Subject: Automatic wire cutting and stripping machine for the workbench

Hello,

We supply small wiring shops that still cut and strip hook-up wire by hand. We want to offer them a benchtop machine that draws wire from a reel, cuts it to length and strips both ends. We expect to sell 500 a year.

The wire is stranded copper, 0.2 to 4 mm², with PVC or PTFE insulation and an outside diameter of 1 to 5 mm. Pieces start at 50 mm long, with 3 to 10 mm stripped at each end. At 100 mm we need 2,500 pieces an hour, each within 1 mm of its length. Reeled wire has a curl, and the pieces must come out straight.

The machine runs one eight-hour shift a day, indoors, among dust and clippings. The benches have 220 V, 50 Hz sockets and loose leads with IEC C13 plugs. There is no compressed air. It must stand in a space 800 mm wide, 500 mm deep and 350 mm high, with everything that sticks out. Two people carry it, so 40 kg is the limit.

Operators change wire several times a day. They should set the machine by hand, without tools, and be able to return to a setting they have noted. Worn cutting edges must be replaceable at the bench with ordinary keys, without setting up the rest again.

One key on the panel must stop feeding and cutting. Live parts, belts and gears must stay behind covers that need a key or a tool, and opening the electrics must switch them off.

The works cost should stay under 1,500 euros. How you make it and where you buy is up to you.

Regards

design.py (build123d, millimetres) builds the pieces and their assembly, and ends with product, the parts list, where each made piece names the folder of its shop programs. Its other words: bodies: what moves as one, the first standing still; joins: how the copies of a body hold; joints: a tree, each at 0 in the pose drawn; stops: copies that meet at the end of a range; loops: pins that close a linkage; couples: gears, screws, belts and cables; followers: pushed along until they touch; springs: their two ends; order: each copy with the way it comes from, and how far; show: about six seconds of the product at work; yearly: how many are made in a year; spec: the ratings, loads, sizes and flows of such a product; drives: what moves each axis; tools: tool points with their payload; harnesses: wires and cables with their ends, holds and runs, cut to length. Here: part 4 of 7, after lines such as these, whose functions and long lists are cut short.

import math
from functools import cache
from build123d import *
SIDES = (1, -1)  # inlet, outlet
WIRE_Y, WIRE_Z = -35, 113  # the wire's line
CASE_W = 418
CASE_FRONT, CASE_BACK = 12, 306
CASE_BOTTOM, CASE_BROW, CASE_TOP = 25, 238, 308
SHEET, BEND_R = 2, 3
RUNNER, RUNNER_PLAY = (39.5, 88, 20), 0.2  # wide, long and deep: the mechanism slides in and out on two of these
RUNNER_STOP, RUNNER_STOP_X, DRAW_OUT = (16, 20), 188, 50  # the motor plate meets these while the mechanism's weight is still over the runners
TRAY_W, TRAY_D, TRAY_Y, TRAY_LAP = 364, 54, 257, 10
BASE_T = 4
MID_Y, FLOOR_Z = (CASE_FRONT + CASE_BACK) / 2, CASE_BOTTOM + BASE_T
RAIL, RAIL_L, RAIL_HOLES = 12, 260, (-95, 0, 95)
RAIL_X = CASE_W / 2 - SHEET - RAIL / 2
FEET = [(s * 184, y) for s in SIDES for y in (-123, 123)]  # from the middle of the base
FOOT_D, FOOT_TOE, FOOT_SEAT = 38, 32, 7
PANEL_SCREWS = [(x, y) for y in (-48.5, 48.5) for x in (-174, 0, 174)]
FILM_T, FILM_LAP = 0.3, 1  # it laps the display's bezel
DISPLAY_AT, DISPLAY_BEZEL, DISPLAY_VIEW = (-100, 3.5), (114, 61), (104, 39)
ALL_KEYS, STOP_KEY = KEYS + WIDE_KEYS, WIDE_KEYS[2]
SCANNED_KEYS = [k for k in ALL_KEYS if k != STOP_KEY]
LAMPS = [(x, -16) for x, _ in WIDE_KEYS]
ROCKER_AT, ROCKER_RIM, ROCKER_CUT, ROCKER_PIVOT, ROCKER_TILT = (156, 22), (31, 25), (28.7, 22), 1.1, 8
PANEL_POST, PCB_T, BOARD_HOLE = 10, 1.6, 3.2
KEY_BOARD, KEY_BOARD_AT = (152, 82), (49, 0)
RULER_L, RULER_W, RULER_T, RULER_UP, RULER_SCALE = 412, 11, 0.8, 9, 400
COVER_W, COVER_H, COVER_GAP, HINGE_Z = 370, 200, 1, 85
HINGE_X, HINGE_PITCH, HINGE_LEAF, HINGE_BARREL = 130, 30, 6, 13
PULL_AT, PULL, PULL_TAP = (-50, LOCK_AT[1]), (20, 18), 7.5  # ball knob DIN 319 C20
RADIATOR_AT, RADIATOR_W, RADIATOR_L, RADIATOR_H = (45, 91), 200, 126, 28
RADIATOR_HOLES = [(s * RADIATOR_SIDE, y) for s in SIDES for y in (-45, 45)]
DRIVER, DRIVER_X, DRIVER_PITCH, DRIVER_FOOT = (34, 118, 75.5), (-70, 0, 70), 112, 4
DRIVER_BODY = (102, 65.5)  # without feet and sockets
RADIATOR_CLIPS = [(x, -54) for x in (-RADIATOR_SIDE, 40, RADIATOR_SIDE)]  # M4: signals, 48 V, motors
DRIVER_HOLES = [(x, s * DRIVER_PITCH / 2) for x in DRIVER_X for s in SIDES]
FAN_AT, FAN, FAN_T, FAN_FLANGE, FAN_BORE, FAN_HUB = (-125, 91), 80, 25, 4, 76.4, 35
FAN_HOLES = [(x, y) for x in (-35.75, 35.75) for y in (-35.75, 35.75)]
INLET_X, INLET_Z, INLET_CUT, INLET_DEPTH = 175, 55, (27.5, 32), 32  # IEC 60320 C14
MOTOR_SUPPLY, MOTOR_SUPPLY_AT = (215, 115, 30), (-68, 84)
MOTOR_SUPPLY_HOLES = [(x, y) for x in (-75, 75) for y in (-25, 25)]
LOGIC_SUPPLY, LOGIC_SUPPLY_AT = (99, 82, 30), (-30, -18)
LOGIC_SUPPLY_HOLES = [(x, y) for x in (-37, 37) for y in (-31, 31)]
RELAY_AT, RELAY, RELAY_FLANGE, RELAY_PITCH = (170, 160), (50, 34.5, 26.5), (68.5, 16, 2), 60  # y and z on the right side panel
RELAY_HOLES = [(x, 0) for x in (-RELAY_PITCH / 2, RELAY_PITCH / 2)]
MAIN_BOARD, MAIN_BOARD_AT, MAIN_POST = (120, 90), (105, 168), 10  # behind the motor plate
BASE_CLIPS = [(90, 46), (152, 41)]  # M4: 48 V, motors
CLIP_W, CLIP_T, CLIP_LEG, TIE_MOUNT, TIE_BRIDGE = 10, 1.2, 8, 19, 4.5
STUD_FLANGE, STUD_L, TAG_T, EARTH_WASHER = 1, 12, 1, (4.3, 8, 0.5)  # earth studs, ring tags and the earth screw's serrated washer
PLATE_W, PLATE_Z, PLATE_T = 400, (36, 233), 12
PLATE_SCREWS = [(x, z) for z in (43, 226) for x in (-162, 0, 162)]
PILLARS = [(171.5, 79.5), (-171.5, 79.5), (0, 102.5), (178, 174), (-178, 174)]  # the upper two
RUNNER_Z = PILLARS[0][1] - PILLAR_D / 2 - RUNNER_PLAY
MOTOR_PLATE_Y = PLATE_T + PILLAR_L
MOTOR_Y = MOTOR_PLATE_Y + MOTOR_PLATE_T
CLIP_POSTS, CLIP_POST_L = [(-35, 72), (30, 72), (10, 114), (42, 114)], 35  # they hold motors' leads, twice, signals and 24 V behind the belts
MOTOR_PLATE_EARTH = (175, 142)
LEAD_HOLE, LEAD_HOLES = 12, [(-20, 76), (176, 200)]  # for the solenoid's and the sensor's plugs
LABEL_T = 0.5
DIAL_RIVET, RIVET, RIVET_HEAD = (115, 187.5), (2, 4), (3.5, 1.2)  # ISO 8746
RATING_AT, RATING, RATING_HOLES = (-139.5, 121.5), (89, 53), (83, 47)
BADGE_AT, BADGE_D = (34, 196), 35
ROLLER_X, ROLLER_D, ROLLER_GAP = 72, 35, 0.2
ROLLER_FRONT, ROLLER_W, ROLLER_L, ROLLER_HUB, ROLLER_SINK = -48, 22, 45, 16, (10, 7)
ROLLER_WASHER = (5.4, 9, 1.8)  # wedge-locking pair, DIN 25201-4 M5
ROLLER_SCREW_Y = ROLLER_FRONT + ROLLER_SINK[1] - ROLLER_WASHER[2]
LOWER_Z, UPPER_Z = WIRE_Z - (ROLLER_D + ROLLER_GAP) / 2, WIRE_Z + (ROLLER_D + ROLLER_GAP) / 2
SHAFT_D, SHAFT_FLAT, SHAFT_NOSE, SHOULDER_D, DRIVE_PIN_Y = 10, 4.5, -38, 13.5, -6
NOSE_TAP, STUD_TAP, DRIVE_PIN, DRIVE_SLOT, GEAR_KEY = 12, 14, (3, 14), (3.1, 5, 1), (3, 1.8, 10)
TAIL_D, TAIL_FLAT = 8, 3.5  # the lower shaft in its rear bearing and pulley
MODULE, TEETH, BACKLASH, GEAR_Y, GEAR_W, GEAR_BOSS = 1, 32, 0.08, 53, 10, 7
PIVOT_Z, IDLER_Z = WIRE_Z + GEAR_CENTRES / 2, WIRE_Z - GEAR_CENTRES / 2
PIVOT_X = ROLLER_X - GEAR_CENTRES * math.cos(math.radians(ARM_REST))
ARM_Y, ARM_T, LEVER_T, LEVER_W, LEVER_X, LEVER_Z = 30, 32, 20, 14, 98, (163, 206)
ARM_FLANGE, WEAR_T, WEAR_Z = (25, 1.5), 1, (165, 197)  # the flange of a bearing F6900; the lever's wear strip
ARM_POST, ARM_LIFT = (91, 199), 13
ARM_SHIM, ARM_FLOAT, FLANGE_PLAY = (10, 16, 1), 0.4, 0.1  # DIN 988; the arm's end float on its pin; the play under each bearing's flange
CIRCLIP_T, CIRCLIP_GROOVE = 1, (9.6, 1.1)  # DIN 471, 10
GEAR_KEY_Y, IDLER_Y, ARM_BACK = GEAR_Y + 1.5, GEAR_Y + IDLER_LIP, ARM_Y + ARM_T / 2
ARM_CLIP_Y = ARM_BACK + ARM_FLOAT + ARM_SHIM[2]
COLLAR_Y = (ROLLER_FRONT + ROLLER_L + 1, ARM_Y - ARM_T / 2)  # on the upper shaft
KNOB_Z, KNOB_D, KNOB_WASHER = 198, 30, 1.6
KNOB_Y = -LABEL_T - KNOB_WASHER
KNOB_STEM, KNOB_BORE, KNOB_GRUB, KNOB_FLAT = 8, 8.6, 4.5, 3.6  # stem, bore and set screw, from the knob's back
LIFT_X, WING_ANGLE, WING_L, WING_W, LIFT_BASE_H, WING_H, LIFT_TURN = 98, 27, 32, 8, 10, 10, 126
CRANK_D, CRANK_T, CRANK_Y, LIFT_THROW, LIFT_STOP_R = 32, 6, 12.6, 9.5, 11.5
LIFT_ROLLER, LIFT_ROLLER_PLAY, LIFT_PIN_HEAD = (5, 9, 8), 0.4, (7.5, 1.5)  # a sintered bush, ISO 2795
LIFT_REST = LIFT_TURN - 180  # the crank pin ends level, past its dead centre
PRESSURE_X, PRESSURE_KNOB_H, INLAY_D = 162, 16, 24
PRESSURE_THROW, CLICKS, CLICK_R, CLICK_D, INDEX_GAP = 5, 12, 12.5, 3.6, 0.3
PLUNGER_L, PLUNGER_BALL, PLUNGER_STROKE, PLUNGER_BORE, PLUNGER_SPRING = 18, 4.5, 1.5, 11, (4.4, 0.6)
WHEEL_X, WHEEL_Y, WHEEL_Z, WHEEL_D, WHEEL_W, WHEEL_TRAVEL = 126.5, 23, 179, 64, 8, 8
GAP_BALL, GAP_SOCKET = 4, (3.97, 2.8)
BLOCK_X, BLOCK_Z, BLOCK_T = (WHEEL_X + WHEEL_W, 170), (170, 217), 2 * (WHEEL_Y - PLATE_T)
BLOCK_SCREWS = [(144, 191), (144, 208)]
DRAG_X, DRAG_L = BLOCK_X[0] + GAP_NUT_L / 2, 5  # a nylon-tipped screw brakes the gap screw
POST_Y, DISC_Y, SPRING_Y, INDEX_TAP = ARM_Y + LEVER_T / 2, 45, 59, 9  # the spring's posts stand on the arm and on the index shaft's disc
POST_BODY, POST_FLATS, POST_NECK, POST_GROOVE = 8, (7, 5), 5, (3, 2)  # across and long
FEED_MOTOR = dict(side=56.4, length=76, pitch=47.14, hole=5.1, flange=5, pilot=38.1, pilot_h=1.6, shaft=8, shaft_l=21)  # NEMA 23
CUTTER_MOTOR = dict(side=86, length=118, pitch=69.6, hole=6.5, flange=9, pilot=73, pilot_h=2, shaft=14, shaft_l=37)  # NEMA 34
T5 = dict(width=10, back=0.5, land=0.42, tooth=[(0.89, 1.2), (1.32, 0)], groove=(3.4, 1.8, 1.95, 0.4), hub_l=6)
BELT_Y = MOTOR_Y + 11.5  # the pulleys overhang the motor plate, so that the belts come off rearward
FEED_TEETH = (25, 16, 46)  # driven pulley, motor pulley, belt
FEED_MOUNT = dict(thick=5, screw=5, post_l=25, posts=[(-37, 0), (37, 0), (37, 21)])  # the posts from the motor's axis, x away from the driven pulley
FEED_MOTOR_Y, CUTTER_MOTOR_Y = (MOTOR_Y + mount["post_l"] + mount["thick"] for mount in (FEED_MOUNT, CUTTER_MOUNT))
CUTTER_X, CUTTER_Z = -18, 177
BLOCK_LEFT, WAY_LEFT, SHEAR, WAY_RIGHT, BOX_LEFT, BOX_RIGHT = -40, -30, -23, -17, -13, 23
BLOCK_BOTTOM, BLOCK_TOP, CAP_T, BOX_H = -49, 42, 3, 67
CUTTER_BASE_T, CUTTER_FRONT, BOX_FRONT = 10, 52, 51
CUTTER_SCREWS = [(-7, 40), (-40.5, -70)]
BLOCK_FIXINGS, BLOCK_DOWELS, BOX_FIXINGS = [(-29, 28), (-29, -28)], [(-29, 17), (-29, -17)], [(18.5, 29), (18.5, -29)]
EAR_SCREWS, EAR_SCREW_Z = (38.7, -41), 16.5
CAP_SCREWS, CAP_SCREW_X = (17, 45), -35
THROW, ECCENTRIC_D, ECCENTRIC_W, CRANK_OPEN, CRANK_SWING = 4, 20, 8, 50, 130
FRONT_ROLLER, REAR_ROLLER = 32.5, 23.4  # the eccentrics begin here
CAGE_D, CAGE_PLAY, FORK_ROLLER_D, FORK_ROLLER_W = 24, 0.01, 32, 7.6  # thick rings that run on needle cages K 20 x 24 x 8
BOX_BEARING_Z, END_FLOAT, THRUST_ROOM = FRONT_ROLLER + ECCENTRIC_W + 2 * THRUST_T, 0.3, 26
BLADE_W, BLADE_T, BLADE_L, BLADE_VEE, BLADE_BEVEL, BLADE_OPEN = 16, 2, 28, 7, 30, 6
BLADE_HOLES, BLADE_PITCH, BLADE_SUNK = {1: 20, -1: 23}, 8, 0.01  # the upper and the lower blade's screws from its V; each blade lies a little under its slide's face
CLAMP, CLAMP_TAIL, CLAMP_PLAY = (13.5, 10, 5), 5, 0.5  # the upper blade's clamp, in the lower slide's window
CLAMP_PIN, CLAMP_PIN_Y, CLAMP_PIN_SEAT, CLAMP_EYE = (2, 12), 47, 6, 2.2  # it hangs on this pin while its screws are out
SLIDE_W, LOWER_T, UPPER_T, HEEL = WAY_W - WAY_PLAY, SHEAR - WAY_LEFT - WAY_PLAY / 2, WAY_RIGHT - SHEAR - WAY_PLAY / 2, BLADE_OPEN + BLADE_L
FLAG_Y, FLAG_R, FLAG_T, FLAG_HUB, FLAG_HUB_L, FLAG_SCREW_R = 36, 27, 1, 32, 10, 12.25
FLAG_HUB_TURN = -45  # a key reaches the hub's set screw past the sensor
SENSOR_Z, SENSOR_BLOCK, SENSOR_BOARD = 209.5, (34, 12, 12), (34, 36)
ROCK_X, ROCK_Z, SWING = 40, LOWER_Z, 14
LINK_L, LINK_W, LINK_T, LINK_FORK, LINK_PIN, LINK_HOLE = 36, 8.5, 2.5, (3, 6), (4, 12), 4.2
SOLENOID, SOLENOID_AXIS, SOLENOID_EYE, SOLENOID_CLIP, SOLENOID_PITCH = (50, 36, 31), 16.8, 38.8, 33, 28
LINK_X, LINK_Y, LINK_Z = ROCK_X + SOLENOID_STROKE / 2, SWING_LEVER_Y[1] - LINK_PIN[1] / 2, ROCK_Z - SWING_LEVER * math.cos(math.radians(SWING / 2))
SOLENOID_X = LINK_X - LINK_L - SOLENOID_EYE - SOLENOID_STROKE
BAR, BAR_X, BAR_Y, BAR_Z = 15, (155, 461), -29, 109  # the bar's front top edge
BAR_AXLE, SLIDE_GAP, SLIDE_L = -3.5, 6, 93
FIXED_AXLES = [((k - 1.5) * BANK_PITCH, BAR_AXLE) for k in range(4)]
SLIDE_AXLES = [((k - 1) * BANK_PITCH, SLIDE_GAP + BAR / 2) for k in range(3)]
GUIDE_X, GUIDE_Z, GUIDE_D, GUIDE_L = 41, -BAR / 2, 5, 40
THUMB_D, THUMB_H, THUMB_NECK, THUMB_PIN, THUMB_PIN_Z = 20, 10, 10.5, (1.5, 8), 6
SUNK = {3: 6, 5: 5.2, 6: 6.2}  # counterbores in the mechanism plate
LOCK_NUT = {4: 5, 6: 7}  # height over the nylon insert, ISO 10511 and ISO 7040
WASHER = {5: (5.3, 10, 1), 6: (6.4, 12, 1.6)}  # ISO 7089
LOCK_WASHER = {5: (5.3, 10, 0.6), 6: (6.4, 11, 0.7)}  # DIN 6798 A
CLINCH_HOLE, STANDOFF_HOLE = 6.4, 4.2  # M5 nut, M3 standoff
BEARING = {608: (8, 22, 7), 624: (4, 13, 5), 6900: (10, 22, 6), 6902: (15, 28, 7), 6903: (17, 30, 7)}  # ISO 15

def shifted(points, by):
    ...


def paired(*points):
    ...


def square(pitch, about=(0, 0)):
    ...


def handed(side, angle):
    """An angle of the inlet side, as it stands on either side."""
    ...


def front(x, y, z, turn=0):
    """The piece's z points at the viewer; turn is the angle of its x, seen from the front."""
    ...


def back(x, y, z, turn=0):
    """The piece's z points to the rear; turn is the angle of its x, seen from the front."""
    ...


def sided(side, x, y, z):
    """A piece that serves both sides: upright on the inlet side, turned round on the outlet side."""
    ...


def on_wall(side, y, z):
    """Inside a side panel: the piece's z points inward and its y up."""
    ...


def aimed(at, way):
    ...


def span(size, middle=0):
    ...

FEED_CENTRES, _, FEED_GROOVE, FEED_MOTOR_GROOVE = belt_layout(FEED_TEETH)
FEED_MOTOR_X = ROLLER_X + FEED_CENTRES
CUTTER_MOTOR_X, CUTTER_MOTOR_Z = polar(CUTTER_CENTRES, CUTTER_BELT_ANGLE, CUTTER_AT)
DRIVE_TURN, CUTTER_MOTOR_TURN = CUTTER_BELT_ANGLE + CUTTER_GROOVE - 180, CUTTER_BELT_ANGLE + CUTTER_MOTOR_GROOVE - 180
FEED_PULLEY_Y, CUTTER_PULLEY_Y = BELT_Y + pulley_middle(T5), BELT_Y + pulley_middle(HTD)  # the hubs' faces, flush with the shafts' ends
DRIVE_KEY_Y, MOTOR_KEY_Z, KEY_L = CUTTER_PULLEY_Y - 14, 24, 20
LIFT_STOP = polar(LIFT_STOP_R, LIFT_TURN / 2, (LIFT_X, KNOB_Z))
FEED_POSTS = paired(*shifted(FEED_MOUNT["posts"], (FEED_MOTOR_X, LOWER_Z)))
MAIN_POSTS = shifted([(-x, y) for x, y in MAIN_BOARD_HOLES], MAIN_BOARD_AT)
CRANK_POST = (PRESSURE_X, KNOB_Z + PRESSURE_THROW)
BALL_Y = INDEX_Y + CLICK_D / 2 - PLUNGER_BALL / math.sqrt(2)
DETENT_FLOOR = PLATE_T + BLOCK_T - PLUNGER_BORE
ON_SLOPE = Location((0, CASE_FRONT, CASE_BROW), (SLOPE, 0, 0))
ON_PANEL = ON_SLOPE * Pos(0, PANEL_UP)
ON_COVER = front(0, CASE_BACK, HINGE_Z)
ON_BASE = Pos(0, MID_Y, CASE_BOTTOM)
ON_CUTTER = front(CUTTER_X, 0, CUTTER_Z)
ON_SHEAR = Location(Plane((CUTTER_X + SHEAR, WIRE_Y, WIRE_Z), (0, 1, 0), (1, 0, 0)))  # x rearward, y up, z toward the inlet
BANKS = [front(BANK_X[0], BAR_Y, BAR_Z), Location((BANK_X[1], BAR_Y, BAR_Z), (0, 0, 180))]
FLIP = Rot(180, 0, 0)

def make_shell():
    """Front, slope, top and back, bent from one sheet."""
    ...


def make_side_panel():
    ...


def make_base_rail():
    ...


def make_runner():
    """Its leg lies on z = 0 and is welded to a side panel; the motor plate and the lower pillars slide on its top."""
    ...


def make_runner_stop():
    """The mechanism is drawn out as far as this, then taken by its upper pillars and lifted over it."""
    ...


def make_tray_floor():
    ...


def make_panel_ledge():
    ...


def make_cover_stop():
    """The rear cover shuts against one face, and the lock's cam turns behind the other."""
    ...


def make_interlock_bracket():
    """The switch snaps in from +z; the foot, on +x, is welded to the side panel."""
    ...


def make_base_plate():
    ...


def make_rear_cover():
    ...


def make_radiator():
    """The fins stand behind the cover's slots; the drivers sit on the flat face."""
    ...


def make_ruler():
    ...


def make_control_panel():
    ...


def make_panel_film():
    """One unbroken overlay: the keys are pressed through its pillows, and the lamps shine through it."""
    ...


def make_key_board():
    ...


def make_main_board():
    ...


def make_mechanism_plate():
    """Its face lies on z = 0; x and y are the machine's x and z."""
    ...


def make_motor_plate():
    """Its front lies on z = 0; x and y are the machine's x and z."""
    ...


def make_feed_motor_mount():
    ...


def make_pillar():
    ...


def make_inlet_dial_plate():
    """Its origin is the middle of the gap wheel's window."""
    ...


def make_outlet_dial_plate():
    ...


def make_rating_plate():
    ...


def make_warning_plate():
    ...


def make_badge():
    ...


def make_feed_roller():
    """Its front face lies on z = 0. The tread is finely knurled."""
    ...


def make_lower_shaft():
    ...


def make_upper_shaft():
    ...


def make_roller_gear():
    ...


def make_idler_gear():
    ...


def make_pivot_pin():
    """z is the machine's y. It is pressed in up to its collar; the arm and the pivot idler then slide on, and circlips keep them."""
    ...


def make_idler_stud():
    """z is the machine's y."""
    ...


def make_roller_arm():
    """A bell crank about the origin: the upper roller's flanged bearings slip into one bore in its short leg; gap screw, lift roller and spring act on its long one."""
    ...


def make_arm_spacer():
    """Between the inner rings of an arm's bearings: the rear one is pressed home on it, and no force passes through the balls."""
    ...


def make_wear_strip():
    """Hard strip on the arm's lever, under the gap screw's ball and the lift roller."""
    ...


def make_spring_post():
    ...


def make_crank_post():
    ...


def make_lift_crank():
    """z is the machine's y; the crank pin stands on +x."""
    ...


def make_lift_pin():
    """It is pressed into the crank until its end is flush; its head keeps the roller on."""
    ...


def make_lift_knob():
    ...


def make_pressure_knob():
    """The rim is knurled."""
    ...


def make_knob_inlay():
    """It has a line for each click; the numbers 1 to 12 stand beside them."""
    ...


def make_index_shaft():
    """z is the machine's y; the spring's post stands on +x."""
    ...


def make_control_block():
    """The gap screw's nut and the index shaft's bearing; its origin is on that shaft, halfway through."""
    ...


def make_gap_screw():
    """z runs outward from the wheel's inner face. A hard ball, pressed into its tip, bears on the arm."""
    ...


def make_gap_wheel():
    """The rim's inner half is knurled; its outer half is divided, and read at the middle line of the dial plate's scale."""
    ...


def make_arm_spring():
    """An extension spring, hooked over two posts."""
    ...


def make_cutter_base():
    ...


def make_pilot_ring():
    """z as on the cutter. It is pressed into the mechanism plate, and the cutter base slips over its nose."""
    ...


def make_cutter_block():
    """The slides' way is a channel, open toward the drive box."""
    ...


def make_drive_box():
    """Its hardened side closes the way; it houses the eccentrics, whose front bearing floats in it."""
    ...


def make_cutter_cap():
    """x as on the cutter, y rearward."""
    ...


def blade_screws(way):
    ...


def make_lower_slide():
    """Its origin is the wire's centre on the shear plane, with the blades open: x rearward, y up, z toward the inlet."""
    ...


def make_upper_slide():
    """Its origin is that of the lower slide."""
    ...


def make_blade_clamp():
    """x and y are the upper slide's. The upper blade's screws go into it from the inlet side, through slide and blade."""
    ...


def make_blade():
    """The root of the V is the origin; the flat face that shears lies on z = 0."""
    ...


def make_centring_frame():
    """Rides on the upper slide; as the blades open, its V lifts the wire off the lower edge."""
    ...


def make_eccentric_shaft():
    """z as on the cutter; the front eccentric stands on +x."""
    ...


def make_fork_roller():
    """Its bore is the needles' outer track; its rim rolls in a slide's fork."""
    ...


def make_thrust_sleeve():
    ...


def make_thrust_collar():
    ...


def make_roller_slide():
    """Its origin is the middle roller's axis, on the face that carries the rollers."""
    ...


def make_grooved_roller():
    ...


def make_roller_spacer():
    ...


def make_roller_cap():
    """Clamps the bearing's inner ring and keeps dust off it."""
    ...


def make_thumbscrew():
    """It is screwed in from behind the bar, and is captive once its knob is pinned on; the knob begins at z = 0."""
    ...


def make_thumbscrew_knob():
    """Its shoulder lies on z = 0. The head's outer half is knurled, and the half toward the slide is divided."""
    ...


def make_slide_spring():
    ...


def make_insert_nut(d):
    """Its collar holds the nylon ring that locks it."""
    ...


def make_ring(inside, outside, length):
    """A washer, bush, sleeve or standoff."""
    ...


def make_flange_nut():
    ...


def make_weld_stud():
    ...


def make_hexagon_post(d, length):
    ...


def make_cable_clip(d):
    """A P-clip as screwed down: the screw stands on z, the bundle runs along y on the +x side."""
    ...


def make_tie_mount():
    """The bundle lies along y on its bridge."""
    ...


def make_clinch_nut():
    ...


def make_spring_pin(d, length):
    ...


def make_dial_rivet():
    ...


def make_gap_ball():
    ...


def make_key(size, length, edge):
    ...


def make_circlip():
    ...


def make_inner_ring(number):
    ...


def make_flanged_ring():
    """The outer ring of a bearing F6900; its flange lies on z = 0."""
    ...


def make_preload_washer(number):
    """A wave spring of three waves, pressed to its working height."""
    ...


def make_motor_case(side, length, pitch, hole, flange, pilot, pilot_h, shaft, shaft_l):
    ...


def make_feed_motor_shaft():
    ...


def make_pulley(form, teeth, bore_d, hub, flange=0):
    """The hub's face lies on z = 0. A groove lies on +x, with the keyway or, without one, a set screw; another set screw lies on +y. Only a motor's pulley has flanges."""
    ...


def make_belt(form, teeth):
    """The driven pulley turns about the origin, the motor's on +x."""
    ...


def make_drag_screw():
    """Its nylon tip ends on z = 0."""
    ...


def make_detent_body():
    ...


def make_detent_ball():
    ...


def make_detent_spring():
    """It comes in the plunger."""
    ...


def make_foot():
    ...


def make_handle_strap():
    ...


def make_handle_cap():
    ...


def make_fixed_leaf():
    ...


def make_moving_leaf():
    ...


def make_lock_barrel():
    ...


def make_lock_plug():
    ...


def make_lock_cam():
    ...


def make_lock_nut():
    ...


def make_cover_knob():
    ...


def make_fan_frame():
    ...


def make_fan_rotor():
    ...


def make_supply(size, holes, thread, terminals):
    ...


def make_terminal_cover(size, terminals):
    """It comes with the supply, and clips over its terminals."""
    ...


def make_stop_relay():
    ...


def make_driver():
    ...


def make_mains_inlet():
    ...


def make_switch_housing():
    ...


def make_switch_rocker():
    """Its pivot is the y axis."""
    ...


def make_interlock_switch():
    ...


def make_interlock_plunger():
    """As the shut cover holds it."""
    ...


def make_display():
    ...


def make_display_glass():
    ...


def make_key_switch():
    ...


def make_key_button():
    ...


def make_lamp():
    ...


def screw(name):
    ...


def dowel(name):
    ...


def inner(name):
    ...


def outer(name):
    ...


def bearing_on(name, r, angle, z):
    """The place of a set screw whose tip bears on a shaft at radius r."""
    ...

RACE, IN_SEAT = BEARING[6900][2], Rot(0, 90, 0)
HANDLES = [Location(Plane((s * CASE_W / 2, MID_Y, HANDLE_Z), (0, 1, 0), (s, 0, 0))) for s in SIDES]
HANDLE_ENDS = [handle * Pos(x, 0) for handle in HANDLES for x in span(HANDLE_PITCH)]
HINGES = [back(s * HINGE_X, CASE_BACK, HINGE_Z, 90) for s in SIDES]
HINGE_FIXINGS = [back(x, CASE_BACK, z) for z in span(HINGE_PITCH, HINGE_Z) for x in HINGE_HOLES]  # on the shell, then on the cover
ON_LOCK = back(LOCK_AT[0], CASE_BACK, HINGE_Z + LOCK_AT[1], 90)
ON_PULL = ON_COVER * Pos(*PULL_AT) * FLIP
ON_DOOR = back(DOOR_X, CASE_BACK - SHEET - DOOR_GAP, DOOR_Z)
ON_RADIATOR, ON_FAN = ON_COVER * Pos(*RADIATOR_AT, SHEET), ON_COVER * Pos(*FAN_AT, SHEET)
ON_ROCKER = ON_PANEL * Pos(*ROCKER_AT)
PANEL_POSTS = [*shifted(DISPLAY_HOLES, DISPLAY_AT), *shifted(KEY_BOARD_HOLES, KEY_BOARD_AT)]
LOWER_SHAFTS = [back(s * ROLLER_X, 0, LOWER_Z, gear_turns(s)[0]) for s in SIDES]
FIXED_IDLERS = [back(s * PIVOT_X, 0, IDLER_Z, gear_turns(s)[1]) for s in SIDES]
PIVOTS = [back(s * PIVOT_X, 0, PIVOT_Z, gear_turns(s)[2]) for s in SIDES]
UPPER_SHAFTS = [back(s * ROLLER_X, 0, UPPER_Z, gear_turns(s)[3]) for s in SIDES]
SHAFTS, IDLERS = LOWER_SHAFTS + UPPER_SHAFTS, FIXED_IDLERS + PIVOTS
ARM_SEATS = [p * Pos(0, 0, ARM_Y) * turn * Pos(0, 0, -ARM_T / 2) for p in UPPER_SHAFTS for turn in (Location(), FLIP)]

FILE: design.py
CIRCLIPS = [p * Pos(0, 0, y) for places, y in ((SHAFTS, GEAR_Y + GEAR_W), (IDLERS, IDLER_Y - CIRCLIP_T), (PIVOTS, IDLER_Y + RACE), (PIVOTS, ARM_CLIP_Y)) for p in places]
FEED_PULLEYS = [p * Pos(0, 0, FEED_PULLEY_Y) * FLIP for p in LOWER_SHAFTS]
FEED_MOTORS = [front(s * FEED_MOTOR_X, FEED_MOTOR_Y, LOWER_Z, -s * 90) for s in SIDES]
FEED_ROTORS = [front(s * FEED_MOTOR_X, FEED_MOTOR_Y, LOWER_Z, FEED_MOTOR_GROOVE + handed(s, 0)) for s in SIDES]
FEED_MOTOR_SCREWS = paired(*square(FEED_MOTOR["pitch"], (FEED_MOTOR_X, LOWER_Z)))
MOTOR_PULLEY_Z, PINION_Z = FEED_MOTOR_Y - FEED_PULLEY_Y, CUTTER_MOTOR_Y - CUTTER_PULLEY_Y
LIFT_CRANKS = [back(s * LIFT_X, 0, KNOB_Z, handed(s, LIFT_REST)) for s in SIDES]
LIFT_ROLLERS = [p * Pos(LIFT_THROW, 0, CRANK_Y + CRANK_T + LIFT_ROLLER_PLAY / 2) for p in LIFT_CRANKS]
INDEX_SHAFTS = [back(s * PRESSURE_X, 0, KNOB_Z, 90) for s in SIDES]
LIFT_KNOBS = [front(s * LIFT_X, KNOB_Y, KNOB_Z, handed(s, 180 - WING_ANGLE)) for s in SIDES]
PRESSURE_KNOBS = [front(s * PRESSURE_X, KNOB_Y, KNOB_Z, 90) for s in SIDES]
KNOB_BUSHES = LIFT_CRANKS + INDEX_SHAFTS + [p * Pos(0, 0, BLOCK_T) for p in INDEX_SHAFTS]
GAP_SCREWS = [aimed((s * WHEEL_X, WHEEL_Y, WHEEL_Z), (s, 0, 0)) for s in SIDES]
ARM_SPRINGS = [aimed((s * ARM_POST[0], SPRING_Y, ARM_POST[1]), (s * (CRANK_POST[0] - ARM_POST[0]), 0, CRANK_POST[1] - ARM_POST[1])) * Pos(0, 0, POST_NECK / 2) for s in SIDES]

ON_ECCENTRIC = ON_CUTTER * Rot(0, 0, CRANK_OPEN)
FORK_ROLLERS = [ON_ECCENTRIC * Pos(s * THROW, 0, z + (ECCENTRIC_W - FORK_ROLLER_W) / 2) for s, z in zip(SIDES, (FRONT_ROLLER, REAR_ROLLER))]  # upper slide's, lower slide's
ON_FRAME = ON_SHEAR * Pos(0, 0, UPPER_T)
ON_CAP = Pos(CUTTER_X, 0, CUTTER_Z + BLOCK_TOP)
ON_DRIVE = back(CUTTER_X, 0, CUTTER_Z, DRIVE_TURN)
ON_CUTTER_PULLEY = ON_DRIVE * Pos(0, 0, CUTTER_PULLEY_Y) * FLIP
ON_CUTTER_MOTOR = front(CUTTER_MOTOR_X, CUTTER_MOTOR_Y, CUTTER_MOTOR_Z)
CUTTER_ROTOR = front(CUTTER_MOTOR_X, CUTTER_MOTOR_Y, CUTTER_MOTOR_Z, CUTTER_MOTOR_TURN)
CUTTER_MOTOR_SCREWS = square(CUTTER_MOTOR["pitch"], (CUTTER_MOTOR_X, CUTTER_MOTOR_Z))
ON_FLAG = front(CUTTER_X, FLAG_Y + FLAG_T / 2, CUTTER_Z, 90)
ON_FLAG_HUB = ON_FLAG * Rot(0, 0, FLAG_HUB_TURN)
ON_SENSOR = Pos(CUTTER_X, PLATE_T, SENSOR_Z)

ON_ROCK = back(ROCK_X, 0, ROCK_Z, 90)
ON_SOLENOID = Pos(SOLENOID_X, LINK_Y, LINK_Z - SOLENOID_AXIS)
LINK_PINS = [(LINK_X, LINK_Y, LINK_Z), (LINK_X - LINK_L, LINK_Y, LINK_Z)]

SLIDE_TOP = SLIDE_GAP + BAR
AXLES = [bank * Pos(x, y) for bank in BANKS for x, y in FIXED_AXLES + SLIDE_AXLES]
GUIDES = [bank * aimed((s * GUIDE_X, 0, GUIDE_Z), (0, 1, 0)) for bank in BANKS for s in SIDES]
THUMBSCREWS = [bank * aimed((0, SLIDE_TOP, GUIDE_Z), (0, 1, 0)) for bank in BANKS]
ON_ENTRY = Location(Plane((BAR_X[1], WIRE_Y, WIRE_Z), (0, 1, 0), (1, 0, 0)))

ON_INLET = back(INLET_X, CASE_BACK, INLET_Z, 180)

ON_MOTOR_SUPPLY, ON_LOGIC_SUPPLY = ON_BASE * Pos(*MOTOR_SUPPLY_AT, BASE_T), ON_BASE * Pos(*LOGIC_SUPPLY_AT, BASE_T)
ON_RELAY = on_wall(1, *RELAY_AT) * Location((0, 0, STUD_FLANGE), 90)
ON_MAIN = back(MAIN_BOARD_AT[0], MOTOR_Y + MAIN_POST, MAIN_BOARD_AT[1], 180)
ON_DISPLAY = ON_PANEL * Pos(*DISPLAY_AT, -PANEL_POST)
DRIVERS = [ON_RADIATOR * Pos(x, 0, RADIATOR_H) for x in DRIVER_X]
POST_CLIPS = {"two motors": (8, 90), "three motors": (8, 90), "signals at plate": (6, 90), "24 V at plate": (4, 0)}  # size and turn
CLIPS = {  # the bundle's size and the place
    "48 V at base": (8, ON_BASE * Location((*BASE_CLIPS[0], BASE_T), 90)), "motors at base": (8, ON_BASE * Location((*BASE_CLIPS[1], BASE_T), 180)),
    "48 V at cover": (8, ON_RADIATOR * Location((*RADIATOR_CLIPS[1], RADIATOR_H), 180)), "motors at cover": (8, ON_RADIATOR * Pos(*RADIATOR_CLIPS[2], RADIATOR_H)),
    "signals at cover": (6, ON_RADIATOR * Location((*RADIATOR_CLIPS[0], RADIATOR_H), 180)),
    **{name: (d, back(x, MOTOR_Y + CLIP_POST_L, z, turn)) for (x, z), (name, (d, turn)) in zip(CLIP_POSTS, POST_CLIPS.items())}}
TIES = {
    "floor 1": Location((150, 112, FLOOR_Z), 90), "floor 2": Location((85, 112, FLOOR_Z), 90), "floor 3": Pos(66, 180, FLOOR_Z), "floor 4": Pos(66, 238, FLOOR_Z),
    "wall 1": on_wall(1, 225, 125), "wall 2": on_wall(1, 145, 205), "wall 3": on_wall(1, 125, 85), "wall 4": on_wall(1, 195, 248) * Rot(0, 0, 90),
    "solenoid 1": back(10, MOTOR_Y, 86, 90), "solenoid 2": back(32, MOTOR_Y, 146), **{f"sensor {k}": front(x, MOTOR_PLATE_Y, LEAD_HOLES[1][1], 90) for k, x in enumerate((65, 135), 1)},
    "cutter leads": ON_CUTTER_MOTOR * Location((18, 0.4 - CUTTER_MOTOR["side"] / 2, -CUTTER_MOTOR["length"] / 2), (90, 0, 0)),
    **{f"face {k + 1}": DRIVERS[k] * Location((0, 2, DRIVER_BODY[1]), 90) for k in (1, 2)},
    **{f"top {k + 1}": DRIVERS[k] * Location((0, DRIVER_BODY[0] / 2, DRIVER_BODY[1] - 12), (-90, 0, 90)) for k in (0, 1)}}
EARTH_STUDS = {  # the sheet, the place and the number of tags
    "inlet": ("Base plate-1", Pos(175, 215, FLOOR_Z), 1), "supplies": ("Base plate-1", Pos(95, 142, FLOOR_Z), 2), "bonds": ("Base plate-1", Pos(175, 160, FLOOR_Z), 1),
    "case": ("Side panel-1", on_wall(1, 180, 85), 1), "upper": ("Side panel-1", on_wall(1, 110, 225), 2), "for cover": ("Side panel-2", on_wall(-1, 255, 90), 1),
    "cover": ("Rear cover-1", ON_COVER * Pos(-172, 32, SHEET), 1), "panel": ("Control panel-1", ON_PANEL * Pos(ROCKER_AT[0], -20, -SHEET) * FLIP, 1)}
ON_EARTH_SCREW = back(MOTOR_PLATE_EARTH[0], MOTOR_Y, MOTOR_PLATE_EARTH[1], -45)

if __name__ == "__main__":
    side_panel, base_rail, foot, clinch_nut, strap, handle_cap = make_side_panel(), make_base_rail(), make_foot(), make_clinch_nut(), make_handle_strap(), make_handle_cap()
    fixed_leaf, moving_leaf, driver = make_fixed_leaf(), make_moving_leaf(), make_driver()
    key_switch, key_button, lamp = make_key_switch(), make_key_button(), make_lamp()
    pillar, feed_roller, lower_shaft, upper_shaft, roller_gear, idler_gear = make_pillar(), make_feed_roller(), make_lower_shaft(), make_upper_shaft(), make_roller_gear(), make_idler_gear()
    gear_key, pulley_key, circlip, pivot_pin, idler_stud, roller_arm = make_key(3, 10, 0.2), make_key(5, KEY_L, 0.3), make_circlip(), make_pivot_pin(), make_idler_stud(), make_roller_arm()
    feed_motor, feed_motor_shaft, feed_belt = make_motor_case(**FEED_MOTOR), make_feed_motor_shaft(), make_belt(T5, FEED_TEETH)
    feed_pulley, motor_pulley = make_pulley(T5, FEED_TEETH[0], TAIL_D, 24), make_pulley(T5, FEED_TEETH[1], FEED_MOTOR["shaft"], 18, 28)
    lift_crank, lift_knob, index_shaft, pressure_knob, inlay = make_lift_crank(), make_lift_knob(), make_index_shaft(), make_pressure_knob(), make_knob_inlay()
    control_block, gap_screw, gap_wheel, spring_post, arm_spring = make_control_block(), make_gap_screw(), make_gap_wheel(), make_spring_post(), make_arm_spring()
    crank_post, drag_screw, lift_pin, runner, feed_mount, fork_roller = make_crank_post(), make_drag_screw(), make_lift_pin(), make_runner(), make_feed_motor_mount(), make_fork_roller()
    detent_body, detent_ball, detent_spring, blade = make_detent_body(), make_detent_ball(), make_detent_spring(), make_blade()
    roller_slide, grooved_roller, roller_spacer, roller_cap = make_roller_slide(), make_grooved_roller(), make_roller_spacer(), make_roller_cap()
    thumbscrew, thumbscrew_knob, thumbscrew_pin, slide_spring = make_thumbscrew(), make_thumbscrew_knob(), make_spring_pin(*THUMB_PIN), make_slide_spring()
    flanged_ring, wear_strip, gap_ball, dial_rivet = make_flanged_ring(), make_wear_strip(), make_gap_ball(), make_dial_rivet()
    nut = {d: make_insert_nut(d) for d in LOCK_NUT}
    runner_stop, arm_spacer, drive_pin = make_runner_stop(), make_arm_spacer(), make_spring_pin(*DRIVE_PIN)
    weld_stud, flange_nut, tie_mount = make_weld_stud(), make_flange_nut(), make_tie_mount()

    assembly = Compound(children=[
        ON_BASE * make_base_plate(),  # Base plate-1
        Location() * make_shell(),  # Shell-1
        *[Location(Plane.YZ.offset(s * (CASE_W - SHEET) / 2)) * side_panel for s in SIDES],  # Side panel
        *[Pos(s * RAIL_X, MID_Y, FLOOR_Z) * base_rail for s in SIDES],  # Base rail
        *[on_wall(s, CASE_FRONT + SHEET + 1 + RUNNER[1] / 2, RUNNER_Z) * runner for s in SIDES],  # Runner
        *[Pos(s * RUNNER_STOP_X, MOTOR_PLATE_Y - DRAW_OUT - RUNNER_STOP[1] / 2, RUNNER_Z) * runner_stop for s in SIDES],  # Runner stop
        Pos(0, TRAY_Y, CASE_TOP - SHEET) * make_tray_floor(),  # Tray floor-1
        ON_PANEL * Pos(0, 0, -SHEET) * make_panel_ledge(),  # Panel ledge-1
        ON_COVER * Pos(0, COVER_H + 3, SHEET) * make_cover_stop(),  # Cover stop-1
        *[ON_BASE * Pos(s * RAIL_X, y) * FLIP * screw("Base screw") for s in SIDES for y in RAIL_HOLES],  # Base screw
        *[ON_BASE * Pos(x, y) * foot for x, y in FEET],  # Foot
        *[ON_BASE * Pos(x, y, -FOOT_SEAT) * FLIP * screw("Foot screw") for x, y in FEET],  # Foot screw
        *[ON_BASE * Pos(x, y, BASE_T) * nut[6] for x, y in FEET],  # Foot nut
        *[back(x, CASE_FRONT + SHEET, z) * clinch_nut for x, z in PLATE_SCREWS],  # Plate nut
        *[p * strap for p in HANDLES],  # Handle strap
        *[p * handle_cap for p in HANDLE_ENDS],  # Handle cap
        *[p * Pos(0, 0, 3.5) * screw("Handle screw") for p in HANDLE_ENDS],  # Handle screw
        *[p * Pos(0, 0, -SHEET) * FLIP * clinch_nut for p in HANDLE_ENDS],  # Handle nut
        ON_SLOPE * Pos(0, RULER_UP) * make_ruler(),  # Ruler-1

        ON_COVER * make_rear_cover(),  # Rear cover-1
        *[p * fixed_leaf for p in HINGES],  # Fixed leaf
        *[p * moving_leaf for p in HINGES],  # Moving leaf
        *[p * Pos(0, 0, HINGE_LEAF) * screw("Hinge screw") for p in HINGE_FIXINGS],  # Hinge screw
        *[p * Pos(0, 0, -SHEET) * FLIP * clinch_nut for p in HINGE_FIXINGS],  # Hinge nut
        ON_LOCK * make_lock_barrel(),  # Lock barrel-1
        ON_LOCK * make_lock_plug(),  # Lock plug-1
        ON_LOCK * make_lock_cam(),  # Lock cam-1
        ON_LOCK * make_lock_nut(),  # Lock nut-1
        ON_LOCK * Pos(0, 0, -18.1) * FLIP * screw("Cam screw"),  # Cam screw-1
        ON_PULL * make_cover_knob(),  # Cover knob-1
        ON_COVER * Pos(*PULL_AT, SHEET) * screw("Cover knob screw"),  # Cover knob screw-1
        ON_RADIATOR * make_radiator(),  # Radiator-1
        *[ON_RADIATOR * Pos(x, y, -SHEET) * FLIP * screw("Radiator screw") for x, y in RADIATOR_HOLES],  # Radiator screw
        *[p * driver for p in DRIVERS],  # Stepper driver
        *[ON_RADIATOR * Pos(x, y, RADIATOR_H + DRIVER_FOOT) * screw("Driver screw") for x, y in DRIVER_HOLES],  # Driver screw
        ON_FAN * make_fan_frame(),  # Fan frame-1
        ON_FAN * make_fan_rotor(),  # Fan rotor-1
        *[ON_FAN * Pos(x, y, -SHEET) * FLIP * screw("Fan screw") for x, y in FAN_HOLES],  # Fan screw
        *[ON_FAN * Pos(x, y, FAN_FLANGE) * nut[4] for x, y in FAN_HOLES],  # Fan nut
        ON_INLET * make_mains_inlet(),  # Mains inlet-1
        ON_DOOR * make_interlock_bracket(),  # Interlock bracket-1
        ON_DOOR * make_interlock_switch(),  # Interlock switch-1
        ON_DOOR * make_interlock_plunger(),  # Interlock plunger-1
        ON_MOTOR_SUPPLY * make_supply(MOTOR_SUPPLY, MOTOR_SUPPLY_HOLES, 4, 9),  # Motor supply-1
        *[ON_BASE * Pos(x, y) * FLIP * screw("Motor supply screw") for x, y in shifted(MOTOR_SUPPLY_HOLES, MOTOR_SUPPLY_AT)],  # Motor supply screw
        ON_LOGIC_SUPPLY * make_supply(LOGIC_SUPPLY, LOGIC_SUPPLY_HOLES, 3, 5),  # Logic supply-1
        *[ON_BASE * Pos(x, y) * FLIP * screw("Logic supply screw") for x, y in shifted(LOGIC_SUPPLY_HOLES, LOGIC_SUPPLY_AT)],  # Logic supply screw
        ON_MOTOR_SUPPLY * make_terminal_cover(MOTOR_SUPPLY, 9),  # Motor terminal cover-1
        ON_LOGIC_SUPPLY * make_terminal_cover(LOGIC_SUPPLY, 5),  # Logic terminal cover-1
        ON_RELAY * make_stop_relay(),  # Stop relay-1
        *[ON_RELAY * Pos(x, y, -STUD_FLANGE) * weld_stud for x, y in RELAY_HOLES],  # Relay stud
        *[ON_RELAY * Pos(x, y, RELAY_FLANGE[2]) * nut[4] for x, y in RELAY_HOLES],  # Relay nut
        ON_MAIN * make_main_board(),  # Main board-1
        *[back(x, MOTOR_Y, z) * make_hexagon_post(3, MAIN_POST) for x, z in MAIN_POSTS],  # Main board standoff
        *[back(x, MOTOR_Y + MAIN_POST + PCB_T, z) * screw("Main board screw") for x, z in MAIN_POSTS],  # Main board screw
        *[p * weld_stud for _, p, _ in EARTH_STUDS.values()],  # Earth stud
        *[p * Pos(0, 0, STUD_FLANGE + tags * TAG_T) * flange_nut for _, p, tags in EARTH_STUDS.values()],  # Earth nut
        ON_EARTH_SCREW * Pos(0, 0, TAG_T) * make_ring(*EARTH_WASHER),  # Earth washer-1
        ON_EARTH_SCREW * Pos(0, 0, TAG_T + EARTH_WASHER[2]) * screw("Earth screw"),  # Earth screw-1
        *[back(x, MOTOR_Y, z) * make_hexagon_post(4, CLIP_POST_L) for x, z in CLIP_POSTS],  # Clip post
        *[p * make_cable_clip(d) for d, p in CLIPS.values() if d == 4],  # Cable clip 4
        *[p * make_cable_clip(d) for d, p in CLIPS.values() if d == 6],  # Cable clip 6
        *[p * make_cable_clip(d) for d, p in CLIPS.values() if d == 8],  # Cable clip 8
        *[p * Pos(0, 0, 2 * CLIP_T) * screw("Clip screw") for _, p in CLIPS.values()],  # Clip screw
        *[p * tie_mount for p in TIES.values()],  # Tie mount

        ON_PANEL * make_control_panel(),  # Control panel-1
        ON_PANEL * make_panel_film(),  # Panel film-1
        *[ON_PANEL * Pos(x, y, FILM_T) * screw("Panel screw") for x, y in PANEL_SCREWS],  # Panel screw
        *[ON_PANEL * Pos(x, y) * FLIP * make_ring(3, STANDOFF_HOLE, PANEL_POST) for x, y in PANEL_POSTS],  # Panel standoff
        *[ON_PANEL * Pos(x, y, -PANEL_POST - PCB_T) * FLIP * screw("Panel board screw") for x, y in PANEL_POSTS],  # Panel board screw
        ON_DISPLAY * make_display(),  # Display-1
        ON_PANEL * Pos(*DISPLAY_AT, -3) * make_display_glass(),  # Display glass-1
        ON_PANEL * Pos(*KEY_BOARD_AT, -PANEL_POST - PCB_T) * make_key_board(),  # Key board-1
        *[ON_PANEL * Pos(x, y, -PANEL_POST) * key_switch for x, y in SCANNED_KEYS],  # Key switch
        *[ON_PANEL * Pos(x, y, -PANEL_POST) * key_button for x, y in SCANNED_KEYS],  # Key button
        ON_PANEL * Pos(*STOP_KEY, -PANEL_POST) * key_switch,  # Stop switch-1
        ON_PANEL * Pos(*STOP_KEY, -PANEL_POST) * key_button,  # Stop button-1
        *[ON_PANEL * Pos(x, y, -PANEL_POST) * lamp for x, y in LAMPS],  # Lamp
        ON_ROCKER * make_switch_housing(),  # Mains switch-1
        ON_ROCKER * Pos(0, 0, ROCKER_PIVOT) * Rot(0, -ROCKER_TILT, 0) * make_switch_rocker(),  # Rocker-1

        front(0, 0, 0) * make_mechanism_plate(),  # Mechanism plate-1
        *[front(x, SUNK[5], z) * screw("Plate screw") for x, z in PLATE_SCREWS],  # Plate screw
        *[back(x, PLATE_T, z) * pillar for x, z in PILLARS],  # Pillar
        *[front(x, SUNK[6], z) * screw("Pillar screw") for x, z in PILLARS],  # Pillar screw
        front(0, MOTOR_PLATE_Y, 0) * make_motor_plate(),  # Motor plate-1
        *[back(x, MOTOR_Y, z) * screw("Motor plate screw") for x, z in PILLARS],  # Motor plate screw
        front(WHEEL_X + 1, 0, WHEEL_Z) * make_inlet_dial_plate(),  # Inlet dial plate-1
        front(-WHEEL_X - 1, 0, WHEEL_Z) * make_outlet_dial_plate(),  # Outlet dial plate-1
        *[front(x, -LABEL_T, z) * dial_rivet for x, z in paired(DIAL_RIVET)],  # Dial rivet
        front(RATING_AT[0], 0, RATING_AT[1]) * make_rating_plate(),  # Rating plate-1
        front(BADGE_AT[0], 0, BADGE_AT[1]) * make_badge(),  # Badge-1

        *[p * lower_shaft for p in LOWER_SHAFTS],  # Lower shaft
        *[p * upper_shaft for p in UPPER_SHAFTS],  # Upper shaft
        *[p * Pos(0, 0, ROLLER_FRONT) * feed_roller for p in SHAFTS],  # Feed roller
        *[p * Pos(0, 0, ROLLER_SCREW_Y) * make_ring(*ROLLER_WASHER) for p in SHAFTS],  # Roller lock washer
        *[p * Pos(0, 0, ROLLER_SCREW_Y) * FLIP * screw("Roller screw") for p in SHAFTS],  # Roller screw
        *[p * Pos(0, 0, DRIVE_PIN_Y) * IN_SEAT * Rot(0, 0, 90) * drive_pin for p in SHAFTS],  # Drive pin
        *[p * Pos(0, 0, GEAR_Y) * roller_gear for p in SHAFTS],  # Roller gear
        *[p * Pos(SHAFT_D / 2 - 1.8, 0, GEAR_KEY_Y) * IN_SEAT * gear_key for p in SHAFTS],  # Gear key
        *[p * circlip for p in CIRCLIPS],  # Circlip
        *[p * Pos(0, 0, PLATE_T - RACE) * inner("Lower front") for p in LOWER_SHAFTS],  # Lower front bearing inner
        *[p * Pos(0, 0, PLATE_T - RACE) * outer("Lower front") for p in LOWER_SHAFTS],  # Lower front bearing outer
        *[p * Pos(0, 0, MOTOR_PLATE_Y) * inner("Lower rear") for p in LOWER_SHAFTS],  # Lower rear bearing inner
        *[p * Pos(0, 0, MOTOR_PLATE_Y) * outer("Lower rear") for p in LOWER_SHAFTS],  # Lower rear bearing outer
        *[p * Pos(0, 0, MOTOR_PLATE_Y + BEARING[608][2]) * make_preload_washer(608) for p in LOWER_SHAFTS],  # Lower preload washer
        *[sided(s, PIVOT_X, ARM_Y, PIVOT_Z) * roller_arm for s in SIDES],  # Roller arm
        *[Location(Plane((s * (LEVER_X - WEAR_T / 2), ARM_Y, sum(WEAR_Z) / 2), (0, 1, 0), (s, 0, 0))) * wear_strip for s in SIDES],  # Wear strip
        *[p * make_inner_ring(6900) for p in ARM_SEATS],  # Arm bearing inner
        *[p * flanged_ring for p in ARM_SEATS],  # Arm bearing outer
        *[p * Pos(0, 0, COLLAR_Y[1] + RACE) * arm_spacer for p in UPPER_SHAFTS],  # Arm spacer
        *[p * Pos(0, 0, y - 6) * make_ring(10, 12, 12) for p in PIVOTS for y in span(ARM_T - 12, ARM_Y)],  # Arm bush
        *[p * Pos(0, 0, ARM_BACK + ARM_FLOAT) * make_ring(*ARM_SHIM) for p in PIVOTS],  # Arm washer
        *[p * pivot_pin for p in PIVOTS],  # Pivot pin
        *[p * idler_stud for p in FIXED_IDLERS],  # Idler stud
        *[p * Pos(0, 0, MOTOR_Y) * screw("Stud screw") for p in FIXED_IDLERS],  # Stud screw
        *[p * Pos(0, 0, GEAR_Y) * idler_gear for p in IDLERS],  # Idler gear
        *[p * Pos(0, 0, IDLER_Y) * inner("Idler") for p in IDLERS],  # Idler bearing inner
        *[p * Pos(0, 0, IDLER_Y) * outer("Idler") for p in IDLERS],  # Idler bearing outer
        *[p * feed_pulley for p in FEED_PULLEYS],  # Feed pulley
        *[p * bearing_on("Feed pulley set screw", r, a, T5["hub_l"] / 2) * screw("Feed pulley set screw") for p in FEED_PULLEYS for r, a in ((TAIL_FLAT, 0), (TAIL_D / 2, 90))],  # Feed pulley set screw
        *[front(s * ROLLER_X, BELT_Y, LOWER_Z, handed(s, 0)) * feed_belt for s in SIDES],  # Feed belt
        *[p * feed_motor for p in FEED_MOTORS],  # Feed motor
        *[p * feed_motor_shaft for p in FEED_ROTORS],  # Feed motor shaft
        *[p * Pos(0, 0, MOTOR_PULLEY_Z) * motor_pulley for p in FEED_ROTORS],  # Motor pulley
        *[p * bearing_on("Motor pulley set screw", r, a, MOTOR_PULLEY_Z + T5["hub_l"] / 2) * screw("Motor pulley set screw") for p in FEED_ROTORS for r, a in ((3.5, 0), (4, 90))],  # Motor pulley set screw
        *[back(x, FEED_MOTOR_Y + FEED_MOTOR["flange"] + LOCK_WASHER[5][2], z) * screw("Feed motor screw") for x, z in FEED_MOTOR_SCREWS],  # Feed motor screw
        *[back(x, FEED_MOTOR_Y + FEED_MOTOR["flange"], z) * make_ring(*LOCK_WASHER[5]) for x, z in FEED_MOTOR_SCREWS],  # Feed motor washer
        *[sided(s, FEED_MOTOR_X, FEED_MOTOR_Y - FEED_MOUNT["thick"] / 2, LOWER_Z) * feed_mount for s in SIDES],  # Feed motor mount
        *[back(x, MOTOR_Y, z, 90) * make_hexagon_post(5, FEED_MOUNT["post_l"]) for x, z in FEED_POSTS],  # Feed mount post
        *[back(x, FEED_MOTOR_Y, z) * make_ring(*WASHER[5]) for x, z in FEED_POSTS],  # Feed mount washer
        *[back(x, FEED_MOTOR_Y + WASHER[5][2], z) * screw("Feed mount screw") for x, z in FEED_POSTS],  # Feed mount screw

        *[p * lift_crank for p in LIFT_CRANKS],  # Lift crank
        *[p * Pos(LIFT_THROW, 0, CRANK_Y) * lift_pin for p in LIFT_CRANKS],  # Lift pin
        *[p * make_ring(LIFT_ROLLER[0] + 0.02, *LIFT_ROLLER[1:]) for p in LIFT_ROLLERS],  # Lift roller
        *[back(x, PLATE_T - 8, z) * dowel("Lift stop pin") for x, z in paired(LIFT_STOP)],  # Lift stop pin
        *[p * Pos(0, 0, PLATE_T) * make_ring(8.4, 16, 0.5) for p in LIFT_CRANKS],  # Wave washer
        *[p * lift_knob for p in LIFT_KNOBS],  # Lift knob
        *[p * make_ring(8, 10, 12) for p in KNOB_BUSHES],  # Knob bush
        *[p * Pos(0, 0, -KNOB_WASHER) * make_ring(8.4, 16, KNOB_WASHER) for p in LIFT_KNOBS + PRESSURE_KNOBS],  # Knob washer
        *[p * bearing_on("Knob set screw", KNOB_FLAT, 180, KNOB_GRUB) * screw("Knob set screw") for p in LIFT_KNOBS + PRESSURE_KNOBS],  # Knob set screw
        *[p * pressure_knob for p in PRESSURE_KNOBS],  # Pressure knob
        *[p * Pos(0, 0, PRESSURE_KNOB_H - LABEL_T) * inlay for p in PRESSURE_KNOBS],  # Knob inlay
        *[p * index_shaft for p in INDEX_SHAFTS],  # Index shaft
        *[sided(s, PRESSURE_X, WHEEL_Y, KNOB_Z) * control_block for s in SIDES],  # Control block
        *[front(x, SUNK[5], z) * screw("Control block screw") for x, z in paired(*BLOCK_SCREWS)],  # Control block screw
        *[p * Pos(CLICK_R, 0, PLATE_T + BLOCK_T) * detent_body for p in INDEX_SHAFTS],  # Detent
        *[p * Pos(CLICK_R, 0, BALL_Y + PLUNGER_BALL / 2 - PLUNGER_STROKE) * detent_ball for p in INDEX_SHAFTS],  # Detent ball
        *[p * Pos(CLICK_R, 0, DETENT_FLOOR) * detent_spring for p in INDEX_SHAFTS],  # Detent spring
        *[back(x, POST_Y, z) * spring_post for x, z in paired(ARM_POST)],  # Spring post
        *[back(x, DISC_Y, z) * crank_post for x, z in paired(CRANK_POST)],  # Crank post
        *[p * arm_spring for p in ARM_SPRINGS],  # Arm spring
        *[p * gap_screw for p in GAP_SCREWS],  # Gap screw
        *[p * Pos(0, 0, LEVER_X - WHEEL_X + GAP_BALL / 2) * gap_ball for p in GAP_SCREWS],  # Gap ball
        *[p * gap_wheel for p in GAP_SCREWS],  # Gap wheel
        *[Pos(s * DRAG_X, WHEEL_Y, BLOCK_Z[0] + DRAG_L) * FLIP * drag_screw for s in SIDES],  # Drag screw

        ON_CUTTER * make_cutter_base(),  # Cutter base-1
        ON_CUTTER * make_pilot_ring(),  # Pilot ring-1

        *[ON_CUTTER * Pos(x, y, CUTTER_BASE_T) * screw("Cutter screw") for x, y in CUTTER_SCREWS],  # Cutter screw
        ON_CUTTER * make_cutter_block(),  # Cutter block-1
        *[ON_CUTTER * Pos(x, y, 5.5) * FLIP * screw("Cutter block screw") for x, y in BLOCK_FIXINGS],  # Cutter block screw
        *[ON_CUTTER * Pos(x, y) * dowel("Block dowel") for x, y in BLOCK_DOWELS],  # Block dowel
        ON_CUTTER * make_drive_box(),  # Drive box-1
        ON_CUTTER * Pos((BOX_LEFT + BOX_RIGHT) / 2, 0, BOX_FRONT) * make_warning_plate(),  # Warning plate-1
        *[ON_CUTTER * Pos(x, y, 4.5) * FLIP * screw("Drive box screw") for x, y in BOX_FIXINGS],  # Drive box screw
        *[ON_CUTTER * aimed((BOX_LEFT, y, EAR_SCREW_Z), (1, 0, 0)) * screw("Ear screw") for y in EAR_SCREWS],  # Ear screw
        ON_CAP * make_cutter_cap(),  # Cutter cap-1
        *[ON_CAP * Pos(CAP_SCREW_X, -z, CAP_T) * screw("Cap screw") for z in CAP_SCREWS],  # Cap screw
        ON_ECCENTRIC * make_eccentric_shaft(),  # Eccentric shaft-1
        ON_CUTTER * Pos(0, 0, CUTTER_BASE_T - BEARING[6902][2]) * inner("Base"),  # Base bearing inner-1
        ON_CUTTER * Pos(0, 0, CUTTER_BASE_T - BEARING[6902][2]) * outer("Base"),  # Base bearing outer-1
        ON_CUTTER * Pos(0, 0, BOX_BEARING_Z) * inner("Box"),  # Box bearing inner-1
        ON_CUTTER * Pos(0, 0, BOX_BEARING_Z) * outer("Box"),  # Box bearing outer-1
        *[p * make_ring(ECCENTRIC_D, CAGE_D, FORK_ROLLER_W) for p in FORK_ROLLERS],  # Needle cage
        *[p * fork_roller for p in FORK_ROLLERS],  # Fork roller
        ON_ECCENTRIC * Pos(0, 0, REAR_ROLLER) * FLIP * make_thrust_sleeve(),  # Thrust sleeve-1
        ON_ECCENTRIC * Pos(0, 0, FRONT_ROLLER + ECCENTRIC_W) * make_thrust_collar(),  # Thrust collar-1
        ON_SHEAR * make_upper_slide(),  # Upper slide-1
        ON_SHEAR * make_lower_slide(),  # Lower slide-1
        ON_SHEAR * Pos(0, BLADE_OPEN, BLADE_SUNK) * Rot(0, 0, 180) * blade,  # Blade-1
        ON_SHEAR * Pos(0, -BLADE_OPEN, -BLADE_SUNK) * Rot(0, 180, 0) * blade,  # Blade-2
        *[ON_FRAME * Pos(x, y) * screw("Upper blade screw") for x, y in blade_screws(1)],  # Upper blade screw
        ON_SHEAR * Pos(0, 0, BLADE_SUNK - CLAMP[2]) * make_blade_clamp(),  # Blade clamp-1
        ON_SHEAR * Pos(0, CLAMP_PIN_Y, CLAMP_PIN_SEAT - CLAMP_PIN[1] / 2) * make_spring_pin(*CLAMP_PIN),  # Clamp pin-1
        *[ON_SHEAR * Pos(x, y, -BLADE_SUNK) * screw("Lower blade screw") for x, y in blade_screws(-1)],  # Lower blade screw
        ON_FRAME * make_centring_frame(),  # Centring frame-1
